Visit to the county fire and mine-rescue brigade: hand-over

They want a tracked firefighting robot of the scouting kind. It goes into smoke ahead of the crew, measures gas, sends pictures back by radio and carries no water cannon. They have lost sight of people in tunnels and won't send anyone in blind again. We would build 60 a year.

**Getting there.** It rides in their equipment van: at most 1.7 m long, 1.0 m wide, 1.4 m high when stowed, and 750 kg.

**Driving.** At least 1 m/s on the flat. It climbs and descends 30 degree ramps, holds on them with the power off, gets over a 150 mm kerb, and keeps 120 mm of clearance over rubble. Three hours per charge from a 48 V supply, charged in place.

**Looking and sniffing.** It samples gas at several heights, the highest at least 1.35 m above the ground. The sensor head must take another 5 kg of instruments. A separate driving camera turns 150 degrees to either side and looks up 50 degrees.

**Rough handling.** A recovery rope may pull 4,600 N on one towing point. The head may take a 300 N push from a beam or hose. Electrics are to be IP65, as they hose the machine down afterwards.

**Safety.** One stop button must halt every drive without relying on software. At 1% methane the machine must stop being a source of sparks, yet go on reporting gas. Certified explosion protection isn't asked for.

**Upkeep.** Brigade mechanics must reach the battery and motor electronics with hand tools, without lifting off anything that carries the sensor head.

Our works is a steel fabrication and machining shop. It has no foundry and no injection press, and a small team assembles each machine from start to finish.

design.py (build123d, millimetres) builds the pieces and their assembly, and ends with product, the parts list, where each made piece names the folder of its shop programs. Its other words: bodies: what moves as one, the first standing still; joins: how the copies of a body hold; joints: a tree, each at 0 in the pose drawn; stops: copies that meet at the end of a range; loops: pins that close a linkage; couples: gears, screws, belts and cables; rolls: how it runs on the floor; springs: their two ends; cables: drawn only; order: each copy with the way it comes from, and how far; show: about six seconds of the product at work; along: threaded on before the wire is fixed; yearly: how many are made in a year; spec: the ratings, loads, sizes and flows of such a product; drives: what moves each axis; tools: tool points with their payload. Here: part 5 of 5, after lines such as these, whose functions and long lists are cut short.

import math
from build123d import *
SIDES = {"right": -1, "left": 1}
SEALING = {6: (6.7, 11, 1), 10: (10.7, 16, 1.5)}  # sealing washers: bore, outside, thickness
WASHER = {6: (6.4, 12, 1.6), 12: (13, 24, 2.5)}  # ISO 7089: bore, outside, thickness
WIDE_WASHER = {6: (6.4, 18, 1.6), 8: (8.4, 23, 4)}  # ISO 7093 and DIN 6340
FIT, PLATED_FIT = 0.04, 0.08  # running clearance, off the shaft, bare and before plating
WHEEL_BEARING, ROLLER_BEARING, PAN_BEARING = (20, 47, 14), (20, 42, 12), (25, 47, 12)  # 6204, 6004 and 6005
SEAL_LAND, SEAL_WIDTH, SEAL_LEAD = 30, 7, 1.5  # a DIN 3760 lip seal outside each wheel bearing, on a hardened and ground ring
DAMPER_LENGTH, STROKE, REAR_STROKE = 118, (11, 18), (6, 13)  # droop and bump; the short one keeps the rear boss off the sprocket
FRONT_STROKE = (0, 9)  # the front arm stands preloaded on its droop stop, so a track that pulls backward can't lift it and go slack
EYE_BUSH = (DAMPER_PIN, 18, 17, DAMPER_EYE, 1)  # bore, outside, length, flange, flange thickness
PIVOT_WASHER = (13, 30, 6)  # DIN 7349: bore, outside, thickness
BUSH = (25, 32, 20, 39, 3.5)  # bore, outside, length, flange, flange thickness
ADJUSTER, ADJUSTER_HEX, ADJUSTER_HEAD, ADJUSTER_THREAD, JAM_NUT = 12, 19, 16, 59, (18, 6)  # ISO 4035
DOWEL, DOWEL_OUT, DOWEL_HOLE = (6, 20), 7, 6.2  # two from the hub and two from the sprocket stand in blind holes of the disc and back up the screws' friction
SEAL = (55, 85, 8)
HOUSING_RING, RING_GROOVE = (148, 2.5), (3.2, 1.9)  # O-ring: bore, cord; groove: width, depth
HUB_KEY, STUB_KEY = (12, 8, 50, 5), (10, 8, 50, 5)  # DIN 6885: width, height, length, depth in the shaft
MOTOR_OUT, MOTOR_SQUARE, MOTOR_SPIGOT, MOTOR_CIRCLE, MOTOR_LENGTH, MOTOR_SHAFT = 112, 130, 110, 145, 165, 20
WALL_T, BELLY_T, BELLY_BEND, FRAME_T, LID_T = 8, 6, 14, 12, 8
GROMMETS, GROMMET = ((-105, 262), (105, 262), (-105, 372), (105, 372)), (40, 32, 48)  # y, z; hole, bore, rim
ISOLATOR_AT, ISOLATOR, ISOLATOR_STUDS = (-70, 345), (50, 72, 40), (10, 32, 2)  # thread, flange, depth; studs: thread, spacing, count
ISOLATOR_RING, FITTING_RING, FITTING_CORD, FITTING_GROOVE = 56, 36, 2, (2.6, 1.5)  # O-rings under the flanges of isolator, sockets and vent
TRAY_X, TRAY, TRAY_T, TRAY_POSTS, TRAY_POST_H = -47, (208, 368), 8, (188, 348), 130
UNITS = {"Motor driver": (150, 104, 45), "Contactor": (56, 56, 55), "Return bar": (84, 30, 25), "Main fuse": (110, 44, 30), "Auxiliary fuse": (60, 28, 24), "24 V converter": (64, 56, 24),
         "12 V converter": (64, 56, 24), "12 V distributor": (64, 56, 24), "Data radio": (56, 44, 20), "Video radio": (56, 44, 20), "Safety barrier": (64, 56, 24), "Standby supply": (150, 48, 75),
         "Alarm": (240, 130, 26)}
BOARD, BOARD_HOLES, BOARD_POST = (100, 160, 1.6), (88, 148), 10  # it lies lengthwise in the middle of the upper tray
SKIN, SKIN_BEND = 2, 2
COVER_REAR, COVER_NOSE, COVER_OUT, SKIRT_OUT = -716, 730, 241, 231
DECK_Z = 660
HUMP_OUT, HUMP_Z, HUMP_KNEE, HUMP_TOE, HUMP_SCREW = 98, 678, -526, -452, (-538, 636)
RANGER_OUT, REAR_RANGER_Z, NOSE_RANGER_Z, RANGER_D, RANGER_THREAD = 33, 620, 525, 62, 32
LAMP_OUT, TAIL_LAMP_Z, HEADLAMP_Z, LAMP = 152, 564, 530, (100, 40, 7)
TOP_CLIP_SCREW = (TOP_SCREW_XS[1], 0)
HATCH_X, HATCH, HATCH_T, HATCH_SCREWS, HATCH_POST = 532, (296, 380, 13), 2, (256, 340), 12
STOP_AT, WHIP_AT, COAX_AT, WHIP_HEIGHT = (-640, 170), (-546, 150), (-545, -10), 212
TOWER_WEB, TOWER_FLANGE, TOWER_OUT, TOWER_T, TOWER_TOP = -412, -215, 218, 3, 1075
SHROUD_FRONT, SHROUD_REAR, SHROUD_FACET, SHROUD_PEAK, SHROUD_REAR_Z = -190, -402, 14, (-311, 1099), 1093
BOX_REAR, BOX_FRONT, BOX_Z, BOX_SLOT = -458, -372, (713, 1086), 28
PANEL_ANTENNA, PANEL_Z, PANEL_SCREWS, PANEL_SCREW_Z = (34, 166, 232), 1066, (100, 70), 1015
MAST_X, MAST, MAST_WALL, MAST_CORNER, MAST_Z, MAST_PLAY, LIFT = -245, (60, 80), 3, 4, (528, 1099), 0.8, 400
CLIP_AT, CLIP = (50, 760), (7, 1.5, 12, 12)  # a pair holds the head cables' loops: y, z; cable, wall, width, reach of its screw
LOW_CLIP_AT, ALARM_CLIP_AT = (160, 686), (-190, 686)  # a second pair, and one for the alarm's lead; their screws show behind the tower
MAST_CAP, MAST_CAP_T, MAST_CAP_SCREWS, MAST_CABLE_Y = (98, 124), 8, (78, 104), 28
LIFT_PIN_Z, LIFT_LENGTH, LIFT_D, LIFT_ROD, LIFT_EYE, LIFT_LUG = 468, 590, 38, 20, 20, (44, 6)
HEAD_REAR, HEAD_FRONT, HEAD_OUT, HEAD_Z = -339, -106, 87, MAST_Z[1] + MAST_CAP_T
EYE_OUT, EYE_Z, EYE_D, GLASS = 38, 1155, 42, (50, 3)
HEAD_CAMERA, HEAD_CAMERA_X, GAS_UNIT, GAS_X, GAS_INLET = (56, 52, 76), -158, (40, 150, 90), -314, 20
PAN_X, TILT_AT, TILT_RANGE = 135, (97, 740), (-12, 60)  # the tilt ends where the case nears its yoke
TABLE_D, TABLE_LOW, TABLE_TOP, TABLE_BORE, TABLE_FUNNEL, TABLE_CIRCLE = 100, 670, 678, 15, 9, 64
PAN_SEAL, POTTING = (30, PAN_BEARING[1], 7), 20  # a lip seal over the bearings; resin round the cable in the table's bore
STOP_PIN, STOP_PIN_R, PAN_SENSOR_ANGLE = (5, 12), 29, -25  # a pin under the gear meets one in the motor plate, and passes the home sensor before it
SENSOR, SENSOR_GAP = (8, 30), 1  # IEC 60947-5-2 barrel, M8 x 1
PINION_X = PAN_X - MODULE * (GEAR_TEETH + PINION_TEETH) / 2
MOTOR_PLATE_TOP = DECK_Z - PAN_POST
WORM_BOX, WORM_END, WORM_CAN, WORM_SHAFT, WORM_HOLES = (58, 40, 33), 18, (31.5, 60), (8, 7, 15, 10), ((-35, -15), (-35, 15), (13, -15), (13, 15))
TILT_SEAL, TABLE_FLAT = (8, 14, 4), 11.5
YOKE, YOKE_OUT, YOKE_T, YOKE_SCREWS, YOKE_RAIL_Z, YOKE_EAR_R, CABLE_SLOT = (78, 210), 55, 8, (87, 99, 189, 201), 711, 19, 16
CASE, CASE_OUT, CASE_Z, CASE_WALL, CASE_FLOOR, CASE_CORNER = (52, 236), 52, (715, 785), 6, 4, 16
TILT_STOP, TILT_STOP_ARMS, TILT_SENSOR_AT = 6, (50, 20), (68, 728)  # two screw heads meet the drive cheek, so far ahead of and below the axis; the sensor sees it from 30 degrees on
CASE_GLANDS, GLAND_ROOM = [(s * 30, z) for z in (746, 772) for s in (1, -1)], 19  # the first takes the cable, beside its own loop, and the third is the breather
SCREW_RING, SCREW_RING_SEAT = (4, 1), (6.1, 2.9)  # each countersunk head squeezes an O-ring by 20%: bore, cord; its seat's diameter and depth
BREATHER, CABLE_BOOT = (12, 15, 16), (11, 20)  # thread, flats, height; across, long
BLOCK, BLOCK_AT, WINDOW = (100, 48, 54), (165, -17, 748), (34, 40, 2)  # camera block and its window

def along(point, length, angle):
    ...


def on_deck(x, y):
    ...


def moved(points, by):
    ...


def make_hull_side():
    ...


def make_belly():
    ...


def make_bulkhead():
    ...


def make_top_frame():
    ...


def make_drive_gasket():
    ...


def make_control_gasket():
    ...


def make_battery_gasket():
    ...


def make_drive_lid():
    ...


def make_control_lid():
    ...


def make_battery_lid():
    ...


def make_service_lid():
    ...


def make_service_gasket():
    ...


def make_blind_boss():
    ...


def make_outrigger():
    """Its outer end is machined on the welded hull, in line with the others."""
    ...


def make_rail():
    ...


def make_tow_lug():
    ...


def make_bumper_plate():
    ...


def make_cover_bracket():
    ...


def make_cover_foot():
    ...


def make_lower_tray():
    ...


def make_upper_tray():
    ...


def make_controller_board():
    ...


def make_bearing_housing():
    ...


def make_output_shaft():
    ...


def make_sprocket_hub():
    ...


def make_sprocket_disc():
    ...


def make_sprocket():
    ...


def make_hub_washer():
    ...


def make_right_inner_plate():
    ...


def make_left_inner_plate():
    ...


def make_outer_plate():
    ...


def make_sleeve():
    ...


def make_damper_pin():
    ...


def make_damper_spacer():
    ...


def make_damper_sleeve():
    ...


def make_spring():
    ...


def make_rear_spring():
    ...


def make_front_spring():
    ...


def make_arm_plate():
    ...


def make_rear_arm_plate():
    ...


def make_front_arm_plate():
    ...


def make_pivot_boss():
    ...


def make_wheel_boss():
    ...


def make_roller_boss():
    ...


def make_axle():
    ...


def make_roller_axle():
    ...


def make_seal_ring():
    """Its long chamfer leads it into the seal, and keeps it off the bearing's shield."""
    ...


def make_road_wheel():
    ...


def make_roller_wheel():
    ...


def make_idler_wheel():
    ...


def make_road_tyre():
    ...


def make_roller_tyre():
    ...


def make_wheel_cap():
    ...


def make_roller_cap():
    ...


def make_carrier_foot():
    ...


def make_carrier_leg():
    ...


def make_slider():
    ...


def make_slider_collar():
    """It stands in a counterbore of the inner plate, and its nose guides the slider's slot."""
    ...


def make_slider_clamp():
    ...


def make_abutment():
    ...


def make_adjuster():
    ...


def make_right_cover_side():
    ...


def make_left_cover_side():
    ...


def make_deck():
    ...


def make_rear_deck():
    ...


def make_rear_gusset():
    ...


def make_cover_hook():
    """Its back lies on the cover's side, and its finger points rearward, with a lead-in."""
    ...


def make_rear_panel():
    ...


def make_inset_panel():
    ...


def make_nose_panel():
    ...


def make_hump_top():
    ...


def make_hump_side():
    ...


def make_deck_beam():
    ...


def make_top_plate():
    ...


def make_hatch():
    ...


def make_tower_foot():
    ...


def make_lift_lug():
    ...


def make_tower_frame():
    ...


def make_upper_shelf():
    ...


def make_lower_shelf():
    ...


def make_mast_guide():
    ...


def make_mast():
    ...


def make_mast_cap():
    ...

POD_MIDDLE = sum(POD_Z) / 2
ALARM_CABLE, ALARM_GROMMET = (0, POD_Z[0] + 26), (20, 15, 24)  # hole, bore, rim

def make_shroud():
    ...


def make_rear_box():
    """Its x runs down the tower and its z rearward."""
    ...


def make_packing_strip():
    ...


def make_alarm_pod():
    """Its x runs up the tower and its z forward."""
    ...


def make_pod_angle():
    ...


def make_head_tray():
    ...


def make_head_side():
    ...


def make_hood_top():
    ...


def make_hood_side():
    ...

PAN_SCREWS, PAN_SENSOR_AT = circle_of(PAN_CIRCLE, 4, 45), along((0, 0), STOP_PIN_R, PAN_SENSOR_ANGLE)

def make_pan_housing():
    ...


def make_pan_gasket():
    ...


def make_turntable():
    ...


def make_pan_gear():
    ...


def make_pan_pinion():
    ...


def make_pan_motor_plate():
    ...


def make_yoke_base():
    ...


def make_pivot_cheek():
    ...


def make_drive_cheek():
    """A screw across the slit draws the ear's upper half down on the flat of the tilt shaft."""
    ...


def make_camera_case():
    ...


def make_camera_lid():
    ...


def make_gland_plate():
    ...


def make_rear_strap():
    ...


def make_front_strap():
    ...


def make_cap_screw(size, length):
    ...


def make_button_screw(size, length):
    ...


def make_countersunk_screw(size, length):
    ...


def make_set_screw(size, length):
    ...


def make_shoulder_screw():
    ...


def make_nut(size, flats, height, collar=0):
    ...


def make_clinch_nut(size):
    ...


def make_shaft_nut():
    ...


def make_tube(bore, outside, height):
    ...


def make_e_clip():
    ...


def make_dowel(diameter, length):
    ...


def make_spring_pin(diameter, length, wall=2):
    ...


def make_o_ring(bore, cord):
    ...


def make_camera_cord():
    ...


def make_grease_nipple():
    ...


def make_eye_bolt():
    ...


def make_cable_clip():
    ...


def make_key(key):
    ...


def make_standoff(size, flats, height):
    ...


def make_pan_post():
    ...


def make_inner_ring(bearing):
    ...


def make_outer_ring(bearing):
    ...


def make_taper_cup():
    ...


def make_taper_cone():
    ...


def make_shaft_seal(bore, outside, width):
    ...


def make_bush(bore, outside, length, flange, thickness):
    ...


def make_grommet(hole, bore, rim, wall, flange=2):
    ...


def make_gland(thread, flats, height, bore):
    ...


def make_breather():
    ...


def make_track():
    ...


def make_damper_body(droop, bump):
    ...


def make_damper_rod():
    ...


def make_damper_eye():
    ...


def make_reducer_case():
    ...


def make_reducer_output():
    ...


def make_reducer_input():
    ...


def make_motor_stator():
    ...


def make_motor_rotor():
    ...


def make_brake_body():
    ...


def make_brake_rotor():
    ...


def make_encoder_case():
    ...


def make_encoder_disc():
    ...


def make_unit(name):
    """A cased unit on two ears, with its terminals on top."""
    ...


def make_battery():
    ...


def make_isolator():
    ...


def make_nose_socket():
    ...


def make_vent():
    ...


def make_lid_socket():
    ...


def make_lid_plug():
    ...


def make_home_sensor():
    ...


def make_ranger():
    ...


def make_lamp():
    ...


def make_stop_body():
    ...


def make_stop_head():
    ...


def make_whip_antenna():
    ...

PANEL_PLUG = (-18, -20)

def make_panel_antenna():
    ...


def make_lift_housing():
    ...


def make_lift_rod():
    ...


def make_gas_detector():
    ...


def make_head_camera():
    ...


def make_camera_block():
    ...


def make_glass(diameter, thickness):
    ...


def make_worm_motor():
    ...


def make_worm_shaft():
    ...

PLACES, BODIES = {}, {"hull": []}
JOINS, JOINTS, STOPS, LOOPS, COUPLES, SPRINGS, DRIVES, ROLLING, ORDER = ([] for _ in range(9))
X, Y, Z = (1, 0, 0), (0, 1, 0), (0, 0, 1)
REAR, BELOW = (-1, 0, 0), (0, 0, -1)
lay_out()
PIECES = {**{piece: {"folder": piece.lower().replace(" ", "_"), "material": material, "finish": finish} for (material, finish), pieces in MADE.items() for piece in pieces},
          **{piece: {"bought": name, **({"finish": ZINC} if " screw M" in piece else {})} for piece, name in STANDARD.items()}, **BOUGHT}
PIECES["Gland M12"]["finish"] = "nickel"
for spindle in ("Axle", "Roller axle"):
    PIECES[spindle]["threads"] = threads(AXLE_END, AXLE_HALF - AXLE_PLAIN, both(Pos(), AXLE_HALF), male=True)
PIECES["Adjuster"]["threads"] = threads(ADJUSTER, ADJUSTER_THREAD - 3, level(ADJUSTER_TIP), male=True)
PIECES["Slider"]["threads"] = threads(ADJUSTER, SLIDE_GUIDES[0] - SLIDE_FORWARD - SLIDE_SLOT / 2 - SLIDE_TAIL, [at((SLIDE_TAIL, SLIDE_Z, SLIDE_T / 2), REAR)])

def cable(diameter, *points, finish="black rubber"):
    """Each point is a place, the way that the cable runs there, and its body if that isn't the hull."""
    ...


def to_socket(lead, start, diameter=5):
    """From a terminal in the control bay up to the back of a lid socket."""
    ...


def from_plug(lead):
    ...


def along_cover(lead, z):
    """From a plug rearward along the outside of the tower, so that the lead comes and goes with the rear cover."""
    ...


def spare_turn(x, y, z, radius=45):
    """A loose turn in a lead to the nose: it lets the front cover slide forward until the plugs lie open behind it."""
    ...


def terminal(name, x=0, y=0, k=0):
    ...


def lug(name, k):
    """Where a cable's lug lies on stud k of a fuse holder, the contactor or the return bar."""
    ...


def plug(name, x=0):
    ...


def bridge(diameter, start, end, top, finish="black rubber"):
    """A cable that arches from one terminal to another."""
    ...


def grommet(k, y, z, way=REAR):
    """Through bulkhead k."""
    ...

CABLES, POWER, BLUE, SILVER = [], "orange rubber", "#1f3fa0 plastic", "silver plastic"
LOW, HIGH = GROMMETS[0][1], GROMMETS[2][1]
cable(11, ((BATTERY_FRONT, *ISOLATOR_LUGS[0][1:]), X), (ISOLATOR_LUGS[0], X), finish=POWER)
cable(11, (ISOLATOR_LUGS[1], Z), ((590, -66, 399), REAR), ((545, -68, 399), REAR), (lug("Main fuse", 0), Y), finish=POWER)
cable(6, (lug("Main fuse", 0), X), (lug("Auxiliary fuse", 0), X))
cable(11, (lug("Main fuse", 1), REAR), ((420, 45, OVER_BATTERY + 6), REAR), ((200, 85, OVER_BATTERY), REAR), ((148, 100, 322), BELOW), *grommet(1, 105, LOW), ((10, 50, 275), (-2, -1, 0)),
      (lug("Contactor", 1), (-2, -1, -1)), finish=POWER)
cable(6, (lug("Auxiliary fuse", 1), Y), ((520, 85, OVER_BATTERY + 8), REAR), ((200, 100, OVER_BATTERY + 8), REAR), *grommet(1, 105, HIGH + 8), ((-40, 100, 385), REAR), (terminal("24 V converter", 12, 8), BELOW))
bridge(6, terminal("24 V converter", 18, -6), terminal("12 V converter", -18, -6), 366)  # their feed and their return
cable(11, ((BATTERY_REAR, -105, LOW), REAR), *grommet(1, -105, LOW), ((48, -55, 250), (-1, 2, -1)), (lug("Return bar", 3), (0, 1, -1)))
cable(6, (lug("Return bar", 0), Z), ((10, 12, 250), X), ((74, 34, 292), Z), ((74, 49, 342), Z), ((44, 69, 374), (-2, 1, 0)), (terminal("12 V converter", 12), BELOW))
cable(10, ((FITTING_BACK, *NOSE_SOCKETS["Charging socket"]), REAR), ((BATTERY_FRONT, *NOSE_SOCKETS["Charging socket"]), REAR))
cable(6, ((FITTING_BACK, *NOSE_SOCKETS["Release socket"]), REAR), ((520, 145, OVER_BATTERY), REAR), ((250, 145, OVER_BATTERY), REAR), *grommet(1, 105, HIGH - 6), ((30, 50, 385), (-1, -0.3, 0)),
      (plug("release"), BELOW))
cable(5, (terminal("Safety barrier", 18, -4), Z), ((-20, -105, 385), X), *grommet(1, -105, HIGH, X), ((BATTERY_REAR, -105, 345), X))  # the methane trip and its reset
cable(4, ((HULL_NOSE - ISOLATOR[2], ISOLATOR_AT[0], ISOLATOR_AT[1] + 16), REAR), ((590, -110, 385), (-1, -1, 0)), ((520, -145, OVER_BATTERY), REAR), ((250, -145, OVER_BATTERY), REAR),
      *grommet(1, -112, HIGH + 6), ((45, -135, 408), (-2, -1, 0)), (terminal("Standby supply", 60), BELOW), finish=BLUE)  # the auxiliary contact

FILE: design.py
for k, s in enumerate(SIDES.values()):
    bridge(11, lug("Contactor", 0), terminal("Motor driver", -55, -s * 15, k), 272, POWER)
    bridge(11, lug("Return bar", k + 1), terminal("Motor driver", 45, -s * 25, k), 256)
    cable(16, (terminal("Motor driver", -55, s * 12, k), Z), *grommet(0, s * 109, LOW + 5), ((-290, s * MOTOR_OUT, 301), REAR), ((-356, s * MOTOR_OUT, 301), REAR), finish=POWER)
    cable(6, (terminal("Motor driver", -30, -s * 30, k), Z), ((-110, s * 68, 252), REAR), *grommet(0, s * 98, LOW - 7), ((-264, s * 100, 240), REAR))
    cable(6, (plug("coils", s * 4), Z), ((-90, 18 + s * 50, HIGH + 8), (-1, s, 0)), *grommet(0, s * 105, HIGH), ((-270, s * 142, 345), (-1, 0, -1)), ((-300, s * 142, 283), BELOW))
    cable(5, (plug("bus", s * 4), Z), ((-140, -36 + s * 8, 358), REAR), ((-169, -32 + s * 14, 325), BELOW), ((-169, s * 30, 295), BELOW), ((-110, s * 50, 280), X), (terminal("Motor driver", 0, -s * 30, k), BELOW))
cable(5, (plug("coils", -9), Z), ((-120, 25, 368), REAR), ((-164, 10, 330), BELOW), ((-164, 0, 290), BELOW), ((-138, 15, 262), X), (terminal("Contactor", 0, 20), BELOW))
bridge(6, terminal("24 V converter"), plug("supply"), 368)
bridge(5, terminal("12 V converter", 0, -12), terminal("12 V distributor", 0, 12), 385)
bridge(5, terminal("12 V distributor", 0, 2), terminal("Standby supply", 40), 412)
cable(5, (terminal("Standby supply", -16), Z), ((-63, -125, 410), Y), ((-63, 105, 385), Y), (terminal("Data radio", 14), BELOW), finish=BLUE)
bridge(5, terminal("12 V converter", 0, 6), terminal("Video radio", 0, 6), 368)
bridge(5, terminal("12 V distributor", -18, 10), terminal("Safety barrier", 18, 10), 364)
bridge(5, plug("bus"), terminal("Safety barrier", -2, 4), 364)
bridge(6, terminal("Safety barrier", -20, 2), terminal("Data radio", -12, 4), 392, BLUE)  # CAN and the reset
bridge(6, plug("sensors"), terminal("Safety barrier", 6, 12), 368)
bridge(4, plug("feedback"), plug("motors", 10), 350)  # home sensors and Hall lines, which join their cables at the motor plug
for lead, *starts in (("tail lamps", plug("lamps", -7)), ("alarm", plug("lamps")), ("headlamps", plug("lamps", 7)), ("stop", plug("stop")), ("lift", plug("motors", -7)), ("pan motor", plug("motors")),
                      ("rear rangers", terminal("Safety barrier", -18, -10)), ("nose rangers", terminal("Safety barrier", 8, -14)),
                      ("gas detector", terminal("Safety barrier", -10, 12), terminal("Data radio", 6, -8)),  # its contact; its supply, looped on from the radio, and RS-485
                      ("whip", terminal("Data radio", -16, -8)), ("panel antenna", terminal("Video radio", -16, -8)),
                      ("head cameras", terminal("12 V distributor", -18, -10), terminal("Video radio", -6, -8)),
                      ("deck camera", plug("motors", 5), terminal("12 V distributor", 14, 12), terminal("Video radio", 14, -8))):
    for start in starts:
        to_socket(lead, start)

REAR_FACE, NOSE_FACE = COVER_REAR - 2 * SKIN, COVER_NOSE + SKIN
cable(7, *along_cover("tail lamps", 575), ((-620, -180, TAIL_LAMP_Z + 4), (-3, 1, 0)), ((REAR_FACE + 14, -LAMP_OUT, TAIL_LAMP_Z), REAR))
cable(7, *along_cover("rear rangers", 590), ((-560, -110, 595), (-1, 1, 0)), ((REAR_FACE + 34, -RANGER_OUT, REAR_RANGER_Z), REAR))
cable(7, from_plug("headlamps"), ((110, -120, 535), X), *spare_turn(300, -LAMP_OUT, 505), ((NOSE_FACE - 14, -LAMP_OUT, HEADLAMP_Z), X))
cable(7, from_plug("nose rangers"), ((60, -100, 550), X), *spare_turn(300, -90, 545), ((NOSE_FACE - 34, -RANGER_OUT, NOSE_RANGER_Z), X))

for face, way, ranger_z, lamp_z in ((REAR_FACE, X, REAR_RANGER_Z, TAIL_LAMP_Z), (NOSE_FACE, REAR, NOSE_RANGER_Z, HEADLAMP_Z)):
    for out, z, depth in ((RANGER_OUT, ranger_z - 7, 34), (LAMP_OUT, lamp_z - 6, 14)):
        cable(5, ((face + way[0] * depth, -out, z), way), ((face + way[0] * (depth + 30 + out / 3), 0, z), Y), ((face + way[0] * depth, out, z), (-way[0], 0, 0)))
cable(7, *along_cover("stop", 566), ((-590, STOP_AT[1] + 15, 525), (-3, -1, 0)), (tuple((on_deck(*STOP_AT) * Pos(0, 0, -47)).position), Z))
cable(6, *along_cover("whip", 578), ((-510, WHIP_AT[1] + 25, 570), (-1, -1, 0)), (tuple((on_deck(*WHIP_AT) * Pos(0, 0, -12)).position), Z))
cable(7, *along_cover("panel antenna", 590), ((-490, 110, 595), (-1, -3, 0)), ((*COAX_AT, HUMP_Z - 30), Z), ((*COAX_AT, HUMP_Z + 26), Z), ((-500, -15, 800), (0.2, 0, 1)),
      ((BOX_REAR + PANEL_PLUG[0], PANEL_PLUG[1], PANEL_Z - PANEL_ANTENNA[2] / 2 - 16), Z), finish=BLUE)
CLIP_LIFT = CLIP[1] + CLIP[0] / 2
CLIP_X, TOP_CLIP = TOWER_WEB + TOWER_T + CLIP_LIFT, (TOP_CLIP_SCREW[0] - CLIP[3], TOP_CLIP_SCREW[1], DECK_Z - CLIP_LIFT)
cable(7, from_plug("alarm"), ((-200, -150, 570), REAR), ((-360, -195, 630), (-1, 0, 1)), *[((CLIP_X, ALARM_CLIP_AT[0], ALARM_CLIP_AT[1] + z), Z) for z in (-15, 15)],
      ((-300, -130, 770), (3, 1, 1)), ((-208, -70, 850), Z), ((-208, -45, ALARM_CABLE[1]), Y), ((-208, -22, ALARM_CABLE[1]), Y),
      ((SHROUD_FRONT - 1, -3, ALARM_CABLE[1]), X), ((-172, 0, POD_MIDDLE - UNITS["Alarm"][1] / 2), Z))
cable(6, from_plug("lift"), ((-80, 60, 545), (-2, -1, 0)), ((-185, 12, 510), (-3, -1, 0)), ((MAST_X + LIFT_D / 2, 0, 505), REAR))
cable(7, from_plug("pan motor"), ((0, -80, 600), (-1, 0, 1)), ((TOP_CLIP[0], -20, TOP_CLIP[2]), Y), ((TOP_CLIP[0], 20, TOP_CLIP[2]), Y), ((TOP_CLIP[0], 45, 615), BELOW),
      ((PINION_X + WORM_END - WORM_BOX[0] - WORM_CAN[1], 0, 583), X))
cable(4, ((*moved([PAN_SENSOR_AT], (PAN_X, 0))[0], MOTOR_PLATE_TOP - SENSOR[1] - 3), BELOW), ((110, -30, 556), REAR), ((0, -5, 568), (-1, 0, 1)))  # it joins the pan motor's lead
for s, lead, target in ((-1, "head cameras", (HEAD_CAMERA_X - HEAD_CAMERA[0] / 2, -EYE_OUT, EYE_Z + 20)), (1, "gas detector", (GAS_X + GAS_UNIT[0] / 2, MAST_CABLE_Y, EYE_Z + 20))):
    cable(7, from_plug(lead), ((-200, s * 120, 550), REAR), ((-350, s * 150, 600), (-1, 0, 1)), ((CLIP_X, s * LOW_CLIP_AT[0], LOW_CLIP_AT[1] - 15), Z), ((CLIP_X, s * LOW_CLIP_AT[0], LOW_CLIP_AT[1] + 15), Z),
          ((-395, s * 105, 840), (0, -s, 0)), ((CLIP_X, s * CLIP_AT[0], CLIP_AT[1] + 20), BELOW), ((CLIP_X, s * CLIP_AT[0], CLIP_AT[1] - 20), BELOW), ((-370, s * 35, 560), BELOW),
          ((-300, s * MAST_CABLE_Y, 490), X), ((MAST_X, s * MAST_CABLE_Y, MAST_Z[0] + 10), Z, "lift"), ((MAST_X, s * MAST_CABLE_Y, HEAD_Z + 26), Z, "lift"), (target, (-s, 0, 0), "lift"))
cable(5, ((HEAD_CAMERA_X - HEAD_CAMERA[0] / 2, 10 - EYE_OUT, EYE_Z + 8), REAR, "lift"), ((-215, 5, EYE_Z + 8), Y, "lift"), ((HEAD_CAMERA_X - HEAD_CAMERA[0] / 2, EYE_OUT, EYE_Z + 8), X, "lift"))
SLOT_Z, ENTRY = TABLE_TOP + 4.5, (CASE[0] + 10, *CASE_GLANDS[0])
BOOT_ENDS = [((CASE[0] - 22 - back, *CASE_GLANDS[0]), X, "tilt") for back in (CABLE_BOOT[1], 0)]
SLACK = [((*along((PAN_X, 0), 60, 90 - 90 * k), 480 + 8 * k), (*along((0, 0), 1, -90 * k), 0.08)) for k in range(8)]  # two loose turns take up the pan's twist
cable(7, from_plug("deck camera"), ((55, 80, 520), (2, -1, -1)), *SLACK, ((105, 25, 548), (1, 0, 0.3)), ((PAN_X, 0, 590), Z), ((PAN_X, 0, SLOT_Z - 22), Z, "pan"), ((PAN_X - 22, 0, SLOT_Z), REAR, "pan"),
      ((YOKE[0] - 20, 0, SLOT_Z), REAR, "pan"), ((-30, 15, 714), Z, "pan"), BOOT_ENDS[0], (ENTRY, X, "tilt"), finish=SILVER)
cable(CABLE_BOOT[0], *BOOT_ENDS)  # the rubber sleeve that keeps the cable from kinking at its gland
cable(4, (ENTRY, X, "tilt"), ((74, 12, 748), (0, -1, 0), "tilt"), ((BLOCK_AT[0] - BLOCK[0] / 2, -8, 748), X, "tilt"))
cable(4, (ENTRY, X, "tilt"), ((74, 30, 762), Z, "tilt"), ((110, 30, 776), X, "tilt"), ((160, 30, 776), X, "tilt"), ((180, 30, 755), BELOW, "tilt"))
cable(3, (ENTRY, X, "tilt"), ((70, 8, 738), BELOW, "tilt"), ((TILT_SENSOR_AT[0], YOKE_OUT - SENSOR_GAP - SENSOR[1] - 4, TILT_SENSOR_AT[1]), Y, "tilt"))


def copies(name, piece):
    return [place * piece for place in PLACES[name]]


if __name__ == "__main__":
    assembly = Compound(children=[
        *copies("Belly", make_belly()),  # Belly
        *copies("Blind boss", make_blind_boss()),  # Blind boss
        *copies("Hull side", make_hull_side()),  # Hull side
        *copies("Bulkhead", make_bulkhead()),  # Bulkhead
        *copies("Rail", make_rail()),  # Rail
        *copies("Top frame", make_top_frame()),  # Top frame
        *copies("Outrigger", make_outrigger()),  # Outrigger
        *copies("Tow lug", make_tow_lug()),  # Tow lug
        *copies("Grommet", make_grommet(*GROMMET, BELLY_T)),  # Grommet
        *copies("Bumper plate", make_bumper_plate()),  # Bumper plate
        *copies("Isolator", make_isolator()),  # Isolator
        *copies("Alarm grommet", make_grommet(*ALARM_GROMMET, SKIN)),  # Alarm grommet
        *copies("Isolator O-ring", make_o_ring(ISOLATOR_RING, FITTING_CORD)),  # Isolator O-ring
        *copies("Fitting O-ring", make_o_ring(FITTING_RING, FITTING_CORD)),  # Fitting O-ring
        *copies("Panel nut M50", make_nut(ISOLATOR[0], 60, 5)),  # Panel nut M50
        *copies("Vent", make_vent()),  # Vent
        *copies("Charging socket", make_nose_socket()),  # Charging socket
        *copies("Release socket", make_nose_socket()),  # Release socket
        *copies("Reducer case", make_reducer_case()),  # Reducer case
        *copies("Reducer output", make_reducer_output()),  # Reducer output
        *copies("Reducer input", make_reducer_input()),  # Reducer input
        *copies("Motor stator", make_motor_stator()),  # Motor stator
        *copies("Motor rotor", make_motor_rotor()),  # Motor rotor
        *copies("Brake body", make_brake_body()),  # Brake body
        *copies("Brake rotor", make_brake_rotor()),  # Brake rotor
        *copies("Encoder case", make_encoder_case()),  # Encoder case
        *copies("Encoder disc", make_encoder_disc()),  # Encoder disc
        *copies("Bearing housing", make_bearing_housing()),  # Bearing housing
        *copies("Taper cup", make_taper_cup()),  # Taper cup
        *copies("Taper cone", make_taper_cone()),  # Taper cone
        *copies("Output shaft", make_output_shaft()),  # Output shaft
        *copies("Shaft nut", make_shaft_nut()),  # Shaft nut
        *copies("Shaft seal", make_shaft_seal(*SEAL)),  # Shaft seal
        *copies("Stub key", make_key(STUB_KEY)),  # Stub key
        *copies("Hub key", make_key(HUB_KEY)),  # Hub key
        *copies("Housing O-ring", make_o_ring(*HOUSING_RING)),  # Housing O-ring
        *copies("Sealing washer M10", make_tube(*SEALING[10])),  # Sealing washer M10
        *copies("Sprocket hub", make_sprocket_hub()),  # Sprocket hub
        *copies("Sprocket disc", make_sprocket_disc()),  # Sprocket disc
        *copies("Sprocket", make_sprocket()),  # Sprocket
        *copies("Sprocket dowel", make_dowel(*DOWEL)),  # Sprocket dowel
        *copies("Hub washer", make_hub_washer()),  # Hub washer
        *copies("Right inner plate", make_right_inner_plate()),  # Right inner plate
        *copies("Left inner plate", make_left_inner_plate()),  # Left inner plate
        *copies("Sleeve", make_sleeve()),  # Sleeve
        *copies("Damper pin", make_damper_pin()),  # Damper pin
        *copies("Damper spacer", make_damper_spacer()),  # Damper spacer
        *copies("Pivot boss", make_pivot_boss()),  # Pivot boss
        *copies("Arm plate", make_arm_plate()),  # Arm plate
        *copies("Rear arm plate", make_rear_arm_plate()),  # Rear arm plate
        *copies("Grease nipple", make_grease_nipple()),  # Grease nipple
        *copies("Pivot bush", make_bush(*BUSH)),  # Pivot bush
        *copies("Wheel boss", make_wheel_boss()),  # Wheel boss
        *copies("Wheel bearing outer ring", make_outer_ring(WHEEL_BEARING)),  # Wheel bearing outer ring
        *copies("Wheel bearing inner ring", make_inner_ring(WHEEL_BEARING)),  # Wheel bearing inner ring
        *copies("Axle", make_axle()),  # Axle
        *copies("Wheel seal", make_shaft_seal(SEAL_LAND, WHEEL_BEARING[1], SEAL_WIDTH)),  # Wheel seal
        *copies("Seal ring", make_seal_ring()),  # Seal ring
        *copies("Road wheel", make_road_wheel()),  # Road wheel
        *copies("Road tyre", make_road_tyre()),  # Road tyre
        *copies("Lock nut M16", make_nut(16, 24, 14.8, 4.8)),  # Lock nut M16
        *copies("Wheel cap", make_wheel_cap()),  # Wheel cap
        *copies("Damper body", make_damper_body(*STROKE)),  # Damper body
        *copies("Rear damper body", make_damper_body(*REAR_STROKE)),  # Rear damper body
        *copies("Front damper body", make_damper_body(*FRONT_STROKE)),  # Front damper body
        *copies("Damper rod", make_damper_rod()),  # Damper rod
        *copies("Rear damper rod", make_damper_rod()),  # Rear damper rod
        *copies("Front damper rod", make_damper_rod()),  # Front damper rod
        *copies("Spring", make_spring()),  # Spring
        *copies("Rear spring", make_rear_spring()),  # Rear spring
        *copies("Front spring", make_front_spring()),  # Front spring
        *copies("Damper eye", make_damper_eye()),  # Damper eye
        *copies("Damper bush", make_bush(*EYE_BUSH)),  # Damper bush
        *copies("Damper sleeve", make_damper_sleeve()),  # Damper sleeve
        *copies("Lock nut M10", make_nut(10, 16, 8.4, 3)),  # Lock nut M10
        *copies("Front arm plate", make_front_arm_plate()),  # Front arm plate
        *copies("Roller boss", make_roller_boss()),  # Roller boss
        *copies("Roller bearing outer ring", make_outer_ring(ROLLER_BEARING)),  # Roller bearing outer ring
        *copies("Roller bearing inner ring", make_inner_ring(ROLLER_BEARING)),  # Roller bearing inner ring
        *copies("Roller axle", make_roller_axle()),  # Roller axle
        *copies("Roller seal", make_shaft_seal(SEAL_LAND, ROLLER_BEARING[1], SEAL_WIDTH)),  # Roller seal
        *copies("Roller wheel", make_roller_wheel()),  # Roller wheel
        *copies("Roller tyre", make_roller_tyre()),  # Roller tyre
        *copies("Roller cap", make_roller_cap()),  # Roller cap
        *copies("Carrier foot", make_carrier_foot()),  # Carrier foot
        *copies("Carrier leg", make_carrier_leg()),  # Carrier leg
        *copies("Slider", make_slider()),  # Slider
        *copies("Idler wheel", make_idler_wheel()),  # Idler wheel
        *copies("Adjuster", make_adjuster()),  # Adjuster
        *copies("Jam nut", make_nut(ADJUSTER, *JAM_NUT)),  # Jam nut
        *copies("Washer M12", make_tube(*WASHER[12])),  # Washer M12
        *copies("Abutment", make_abutment()),  # Abutment
        *copies("E-clip", make_e_clip()),  # E-clip
        *copies("Slider collar", make_slider_collar()),  # Slider collar
        *copies("Slider clamp", make_slider_clamp()),  # Slider clamp
        *copies("Outer plate", make_outer_plate()),  # Outer plate
        *copies("Pivot washer", make_tube(*PIVOT_WASHER)),  # Pivot washer
        *copies("Track", make_track()),  # Track
        *copies("Lower tray", make_lower_tray()),  # Lower tray
        *copies("Motor driver", make_unit("Motor driver")),  # Motor driver
        *copies("Contactor", make_unit("Contactor")),  # Contactor
        *copies("Return bar", make_unit("Return bar")),  # Return bar
        *copies("Tray post", make_standoff(5, 8, TRAY_POST_H)),  # Tray post
        *copies("Upper tray", make_upper_tray()),  # Upper tray
        *copies("24 V converter", make_unit("24 V converter")),  # 24 V converter
        *copies("12 V converter", make_unit("12 V converter")),  # 12 V converter
        *copies("12 V distributor", make_unit("12 V distributor")),  # 12 V distributor
        *copies("Safety barrier", make_unit("Safety barrier")),  # Safety barrier
        *copies("Standby supply", make_unit("Standby supply")),  # Standby supply
        *copies("Data radio", make_unit("Data radio")),  # Data radio
        *copies("Video radio", make_unit("Video radio")),  # Video radio
        *copies("Board post", make_standoff(3, 5.5, BOARD_POST)),  # Board post
        *copies("Controller board", make_controller_board()),  # Controller board
        *copies("Battery", make_battery()),  # Battery
        *copies("Eye bolt", make_eye_bolt()),  # Eye bolt
        *copies("Main fuse", make_unit("Main fuse")),  # Main fuse
        *copies("Auxiliary fuse", make_unit("Auxiliary fuse")),  # Auxiliary fuse
        *copies("Drive lid", make_drive_lid()),  # Drive lid
        *copies("Drive gasket", make_drive_gasket()),  # Drive gasket
        *copies("Control lid", make_control_lid()),  # Control lid
        *copies("Cover bracket", make_cover_bracket()),  # Cover bracket
        *copies("Wide washer M8", make_tube(*WIDE_WASHER[8])),  # Wide washer M8
        *copies("Washer M6", make_tube(*WASHER[6])),  # Washer M6
        *copies("Clinch nut M5", make_clinch_nut(5)),  # Clinch nut M5
        *copies("Lid socket", make_lid_socket()),  # Lid socket
        *copies("Lid plug", make_lid_plug()),  # Lid plug
        *copies("Control gasket", make_control_gasket()),  # Control gasket
        *copies("Battery lid", make_battery_lid()),  # Battery lid
        *copies("Battery gasket", make_battery_gasket()),  # Battery gasket
        *copies("Service gasket", make_service_gasket()),  # Service gasket
        *copies("Service lid", make_service_lid()),  # Service lid
        *copies("Sealing washer M6", make_tube(*SEALING[6])),  # Sealing washer M6
        *copies("Tower foot", make_tower_foot()),  # Tower foot
        *copies("Lift lug", make_lift_lug()),  # Lift lug
        *copies("Tower frame", make_tower_frame()),  # Tower frame
        *copies("Lower shelf", make_lower_shelf()),  # Lower shelf
        *copies("Upper shelf", make_upper_shelf()),  # Upper shelf
        *copies("Clinch nut M6", make_clinch_nut(6)),  # Clinch nut M6
        *copies("Cable clip", make_cable_clip()),  # Cable clip
        *copies("Lock nut M5", make_nut(5, 8, 4.7, 1.5)),  # Lock nut M5
        *copies("Mast guide", make_mast_guide()),  # Mast guide
        *copies("Wide washer M6", make_tube(*WIDE_WASHER[6])),  # Wide washer M6
        *copies("Mast", make_mast()),  # Mast
        *copies("Mast cap", make_mast_cap()),  # Mast cap
        *copies("Lift housing", make_lift_housing()),  # Lift housing
        *copies("Lift rod", make_lift_rod()),  # Lift rod
        *copies("Lift pin", make_spring_pin(10, MAST[0])),  # Lift pin
        *copies("Deck", make_deck()),  # Deck
        *copies("Rear deck", make_rear_deck()),  # Rear deck
        *copies("Rear gusset", make_rear_gusset()),  # Rear gusset
        *copies("Cover hook", make_cover_hook()),  # Cover hook
        *copies("Right cover side", make_right_cover_side()),  # Right cover side
        *copies("Deck beam", make_deck_beam()),  # Deck beam
        *copies("Left cover side", make_left_cover_side()),  # Left cover side
        *copies("Hump side", make_hump_side()),  # Hump side
        *copies("Hump top", make_hump_top()),  # Hump top
        *copies("Rear panel", make_rear_panel()),  # Rear panel
        *copies("Cover foot", make_cover_foot()),  # Cover foot
        *copies("Nose panel", make_nose_panel()),  # Nose panel
        *copies("Inset panel", make_inset_panel()),  # Inset panel
        *copies("Ranger", make_ranger()),  # Ranger
        *copies("Panel nut M32", make_nut(RANGER_THREAD, 36, 4)),  # Panel nut M32
        *copies("Tail lamp", make_lamp()),  # Tail lamp
        *copies("Lock nut M4", make_nut(4, 7, 3.2, 1.8)),  # Lock nut M4
        *copies("Headlamp", make_lamp()),  # Headlamp
        *copies("Whip antenna", make_whip_antenna()),  # Whip antenna
        *copies("Panel nut M12", make_nut(12, 15, 3)),  # Panel nut M12
        *copies("Gland M12", make_gland(12, 15, 22, 7.5)),  # Gland M12
        *copies("Stop body", make_stop_body()),  # Stop body
        *copies("Stop head", make_stop_head()),  # Stop head
        *copies("Panel nut M22", make_nut(22, 27, 4)),  # Panel nut M22
        *copies("Hatch spacer", make_tube(5.3, 10, HATCH_POST)),  # Hatch spacer
        *copies("Hatch", make_hatch()),  # Hatch
        *copies("Shroud", make_shroud()),  # Shroud
        *copies("Pod angle", make_pod_angle()),  # Pod angle
        *copies("Clinch nut M4", make_clinch_nut(4)),  # Clinch nut M4
        *copies("Alarm", make_unit("Alarm")),  # Alarm
        *copies("Alarm pod", make_alarm_pod()),  # Alarm pod
        *copies("Rear box", make_rear_box()),  # Rear box
        *copies("Packing strip", make_packing_strip()),  # Packing strip
        *copies("Panel antenna", make_panel_antenna()),  # Panel antenna
        *copies("Head tray", make_head_tray()),  # Head tray
        *copies("Head side", make_head_side()),  # Head side
        *copies("Thermal window", make_glass(*GLASS)),  # Thermal window
        *copies("Thermal camera", make_head_camera()),  # Thermal camera
        *copies("Infrared window", make_glass(*GLASS)),  # Infrared window
        *copies("Infrared camera", make_head_camera()),  # Infrared camera
        *copies("Gas detector", make_gas_detector()),  # Gas detector
        *copies("Hood top", make_hood_top()),  # Hood top
        *copies("Hood side", make_hood_side()),  # Hood side
        *copies("Top plate", make_top_plate()),  # Top plate
        *copies("Pan housing", make_pan_housing()),  # Pan housing
        *copies("Pan gasket", make_pan_gasket()),  # Pan gasket
        *copies("Pan seal", make_shaft_seal(*PAN_SEAL)),  # Pan seal
        *copies("Pan post", make_pan_post()),  # Pan post
        *copies("Pan bearing outer ring", make_outer_ring(PAN_BEARING)),  # Pan bearing outer ring
        *copies("Pan bearing inner ring", make_inner_ring(PAN_BEARING)),  # Pan bearing inner ring
        *copies("Turntable", make_turntable()),  # Turntable
        *copies("Potting", make_tube(CLIP[0], TABLE_BORE - FIT, POTTING)),  # Potting
        *copies("Stop pin", make_dowel(*STOP_PIN)),  # Stop pin
        *copies("Home sensor", make_home_sensor()),  # Home sensor
        *copies("Pan gear", make_pan_gear()),  # Pan gear
        *copies("Pan motor plate", make_pan_motor_plate()),  # Pan motor plate
        *copies("Worm motor", make_worm_motor()),  # Worm motor
        *copies("Worm shaft", make_worm_shaft()),  # Worm shaft
        *copies("Pan pinion", make_pan_pinion()),  # Pan pinion
        *copies("Yoke base", make_yoke_base()),  # Yoke base
        *copies("Drive cheek", make_drive_cheek()),  # Drive cheek
        *copies("Camera case", make_camera_case()),  # Camera case
        *copies("Tilt seal", make_shaft_seal(*TILT_SEAL)),  # Tilt seal
        *copies("Camera block", make_camera_block()),  # Camera block
        *copies("Camera window", make_glass(*WINDOW[1:])),  # Camera window
        *copies("Gland plate", make_gland_plate()),  # Gland plate
        *copies("Gland plug", make_dowel(7.53, 22)),  # Gland plug
        *copies("Breather", make_breather()),  # Breather
        *copies("Screw O-ring", make_o_ring(*SCREW_RING)),  # Screw O-ring

        *copies("Camera cord", make_camera_cord()),  # Camera cord
        *copies("Camera lid", make_camera_lid()),  # Camera lid
        *copies("Rear strap", make_rear_strap()),  # Rear strap
        *copies("Front strap", make_front_strap()),  # Front strap
        *copies("Pivot cheek", make_pivot_cheek()),  # Pivot cheek
        *copies("Tilt bush", make_bush(8, 10, 7.5, 15, 1)),  # Tilt bush
        *copies("Shoulder screw", make_shoulder_screw()),  # Shoulder screw
        *copies("Button screw M4x6", make_button_screw(4, 6)),  # Button screw M4x6
        *copies("Button screw M4x8", make_button_screw(4, 8)),  # Button screw M4x8
        *copies("Button screw M4x10", make_button_screw(4, 10)),  # Button screw M4x10
        *copies("Button screw M5x8", make_button_screw(5, 8)),  # Button screw M5x8
        *copies("Button screw M5x10", make_button_screw(5, 10)),  # Button screw M5x10
        *copies("Button screw M5x12", make_button_screw(5, 12)),  # Button screw M5x12
        *copies("Button screw M5x16", make_button_screw(5, 16)),  # Button screw M5x16
        *copies("Button screw M5x20", make_button_screw(5, 20)),  # Button screw M5x20
        *copies("Button screw M6x12", make_button_screw(6, 12)),  # Button screw M6x12
        *copies("Button screw M6x16", make_button_screw(6, 16)),  # Button screw M6x16
        *copies("Button screw M8x25", make_button_screw(8, 25)),  # Button screw M8x25
        *copies("Cap screw M3x6", make_cap_screw(3, 6)),  # Cap screw M3x6
        *copies("Cap screw M3x30", make_cap_screw(3, 30)),  # Cap screw M3x30
        *copies("Cap screw M4x8", make_cap_screw(4, 8)),  # Cap screw M4x8
        *copies("Cap screw M4x16", make_cap_screw(4, 16)),  # Cap screw M4x16
        *copies("Cap screw M4x20", make_cap_screw(4, 20)),  # Cap screw M4x20
        *copies("Cap screw M5x10", make_cap_screw(5, 10)),  # Cap screw M5x10
        *copies("Cap screw M5x16", make_cap_screw(5, 16)),  # Cap screw M5x16
        *copies("Cap screw M6x8", make_cap_screw(6, 8)),  # Cap screw M6x8
        *copies("Cap screw M6x16", make_cap_screw(6, 16)),  # Cap screw M6x16
        *copies("Cap screw M6x25", make_cap_screw(6, 25)),  # Cap screw M6x25
        *copies("Cap screw M6x60", make_cap_screw(6, 60)),  # Cap screw M6x60
        *copies("Cap screw M8x20", make_cap_screw(8, 20)),  # Cap screw M8x20
        *copies("Cap screw M8x25", make_cap_screw(8, 25)),  # Cap screw M8x25
        *copies("Cap screw M8x30", make_cap_screw(8, 30)),  # Cap screw M8x30
        *copies("Cap screw M10x25", make_cap_screw(10, 25)),  # Cap screw M10x25
        *copies("Cap screw M10x35", make_cap_screw(10, 35)),  # Cap screw M10x35
        *copies("Cap screw M10x40", make_cap_screw(10, 40)),  # Cap screw M10x40
        *copies("Cap screw M10x45", make_cap_screw(10, 45)),  # Cap screw M10x45
        *copies("Cap screw M10x65", make_cap_screw(10, 65)),  # Cap screw M10x65
        *copies("Cap screw M10x100", make_cap_screw(10, 100)),  # Cap screw M10x100
        *copies("Cap screw M12x30", make_cap_screw(12, 30)),  # Cap screw M12x30
        *copies("Cap screw M12x100", make_cap_screw(12, 100)),  # Cap screw M12x100
        *copies("Cap screw M12x110", make_cap_screw(12, 110)),  # Cap screw M12x110
        *copies("Cap screw M12x120", make_cap_screw(12, 120)),  # Cap screw M12x120
        *copies("Countersunk screw M4x10", make_countersunk_screw(4, 10)),  # Countersunk screw M4x10
        *copies("Countersunk screw M4x12", make_countersunk_screw(4, 12)),  # Countersunk screw M4x12
        *copies("Set screw M3x5", make_set_screw(3, 5)),  # Set screw M3x5
        *copies("Set screw M4x6", make_set_screw(4, 6)),  # Set screw M4x6
        *copies("Set screw M5x8", make_set_screw(5, 8)),  # Set screw M5x8
    ])

product = {
    "name": "Tracked firefighting and reconnaissance robot",
    "yearly": 60,
    "pieces": PIECES,
    "bodies": BODIES,
    "joins": JOINS,
    "joints": JOINTS,
    "stops": STOPS,
    "loops": LOOPS,
    "couples": COUPLES,
    "springs": SPRINGS,
    "drives": DRIVES,
    "rolls": {"along": X, "wheels": ROLLING, "driven_by": ROLLING[0][0]},
    "tools": [{"on": "Head tray-1", "at": (MAST_X, 0, EYE_Z), "payload_kg": 5}],  # further instruments in the head
    "cables": CABLES,
    "order": ORDER,
    "show": [{"move": {"right sprocket": 240, "left sprocket": 240}, "seconds": 2}, {"move": {"lift": LIFT, "pan": -70, "tilt": 35}, "seconds": 2}, {"move": {"pan": 110, "tilt": 5}, "seconds": 1.5},
             {"move": {"lift": 0, "pan": 0, "tilt": 0, "right sprocket": 0, "left sprocket": 0}, "seconds": 1.5}],
    "spec": {"grams": 600000,
             "volts": 48, "run_hours": 3,
             "ip": 65,  # of the hull and the deck camera's case; the cover and the hood only shelter what lies under them
             "loads": [{"joint": "right sprocket", "newton_metres": DRIVES[0]["peak"]}, {"on": "Tow lug-3", "newtons": 4600, "way": X}, {"on": "Hood top-1", "newtons": 300, "way": X}]},
}
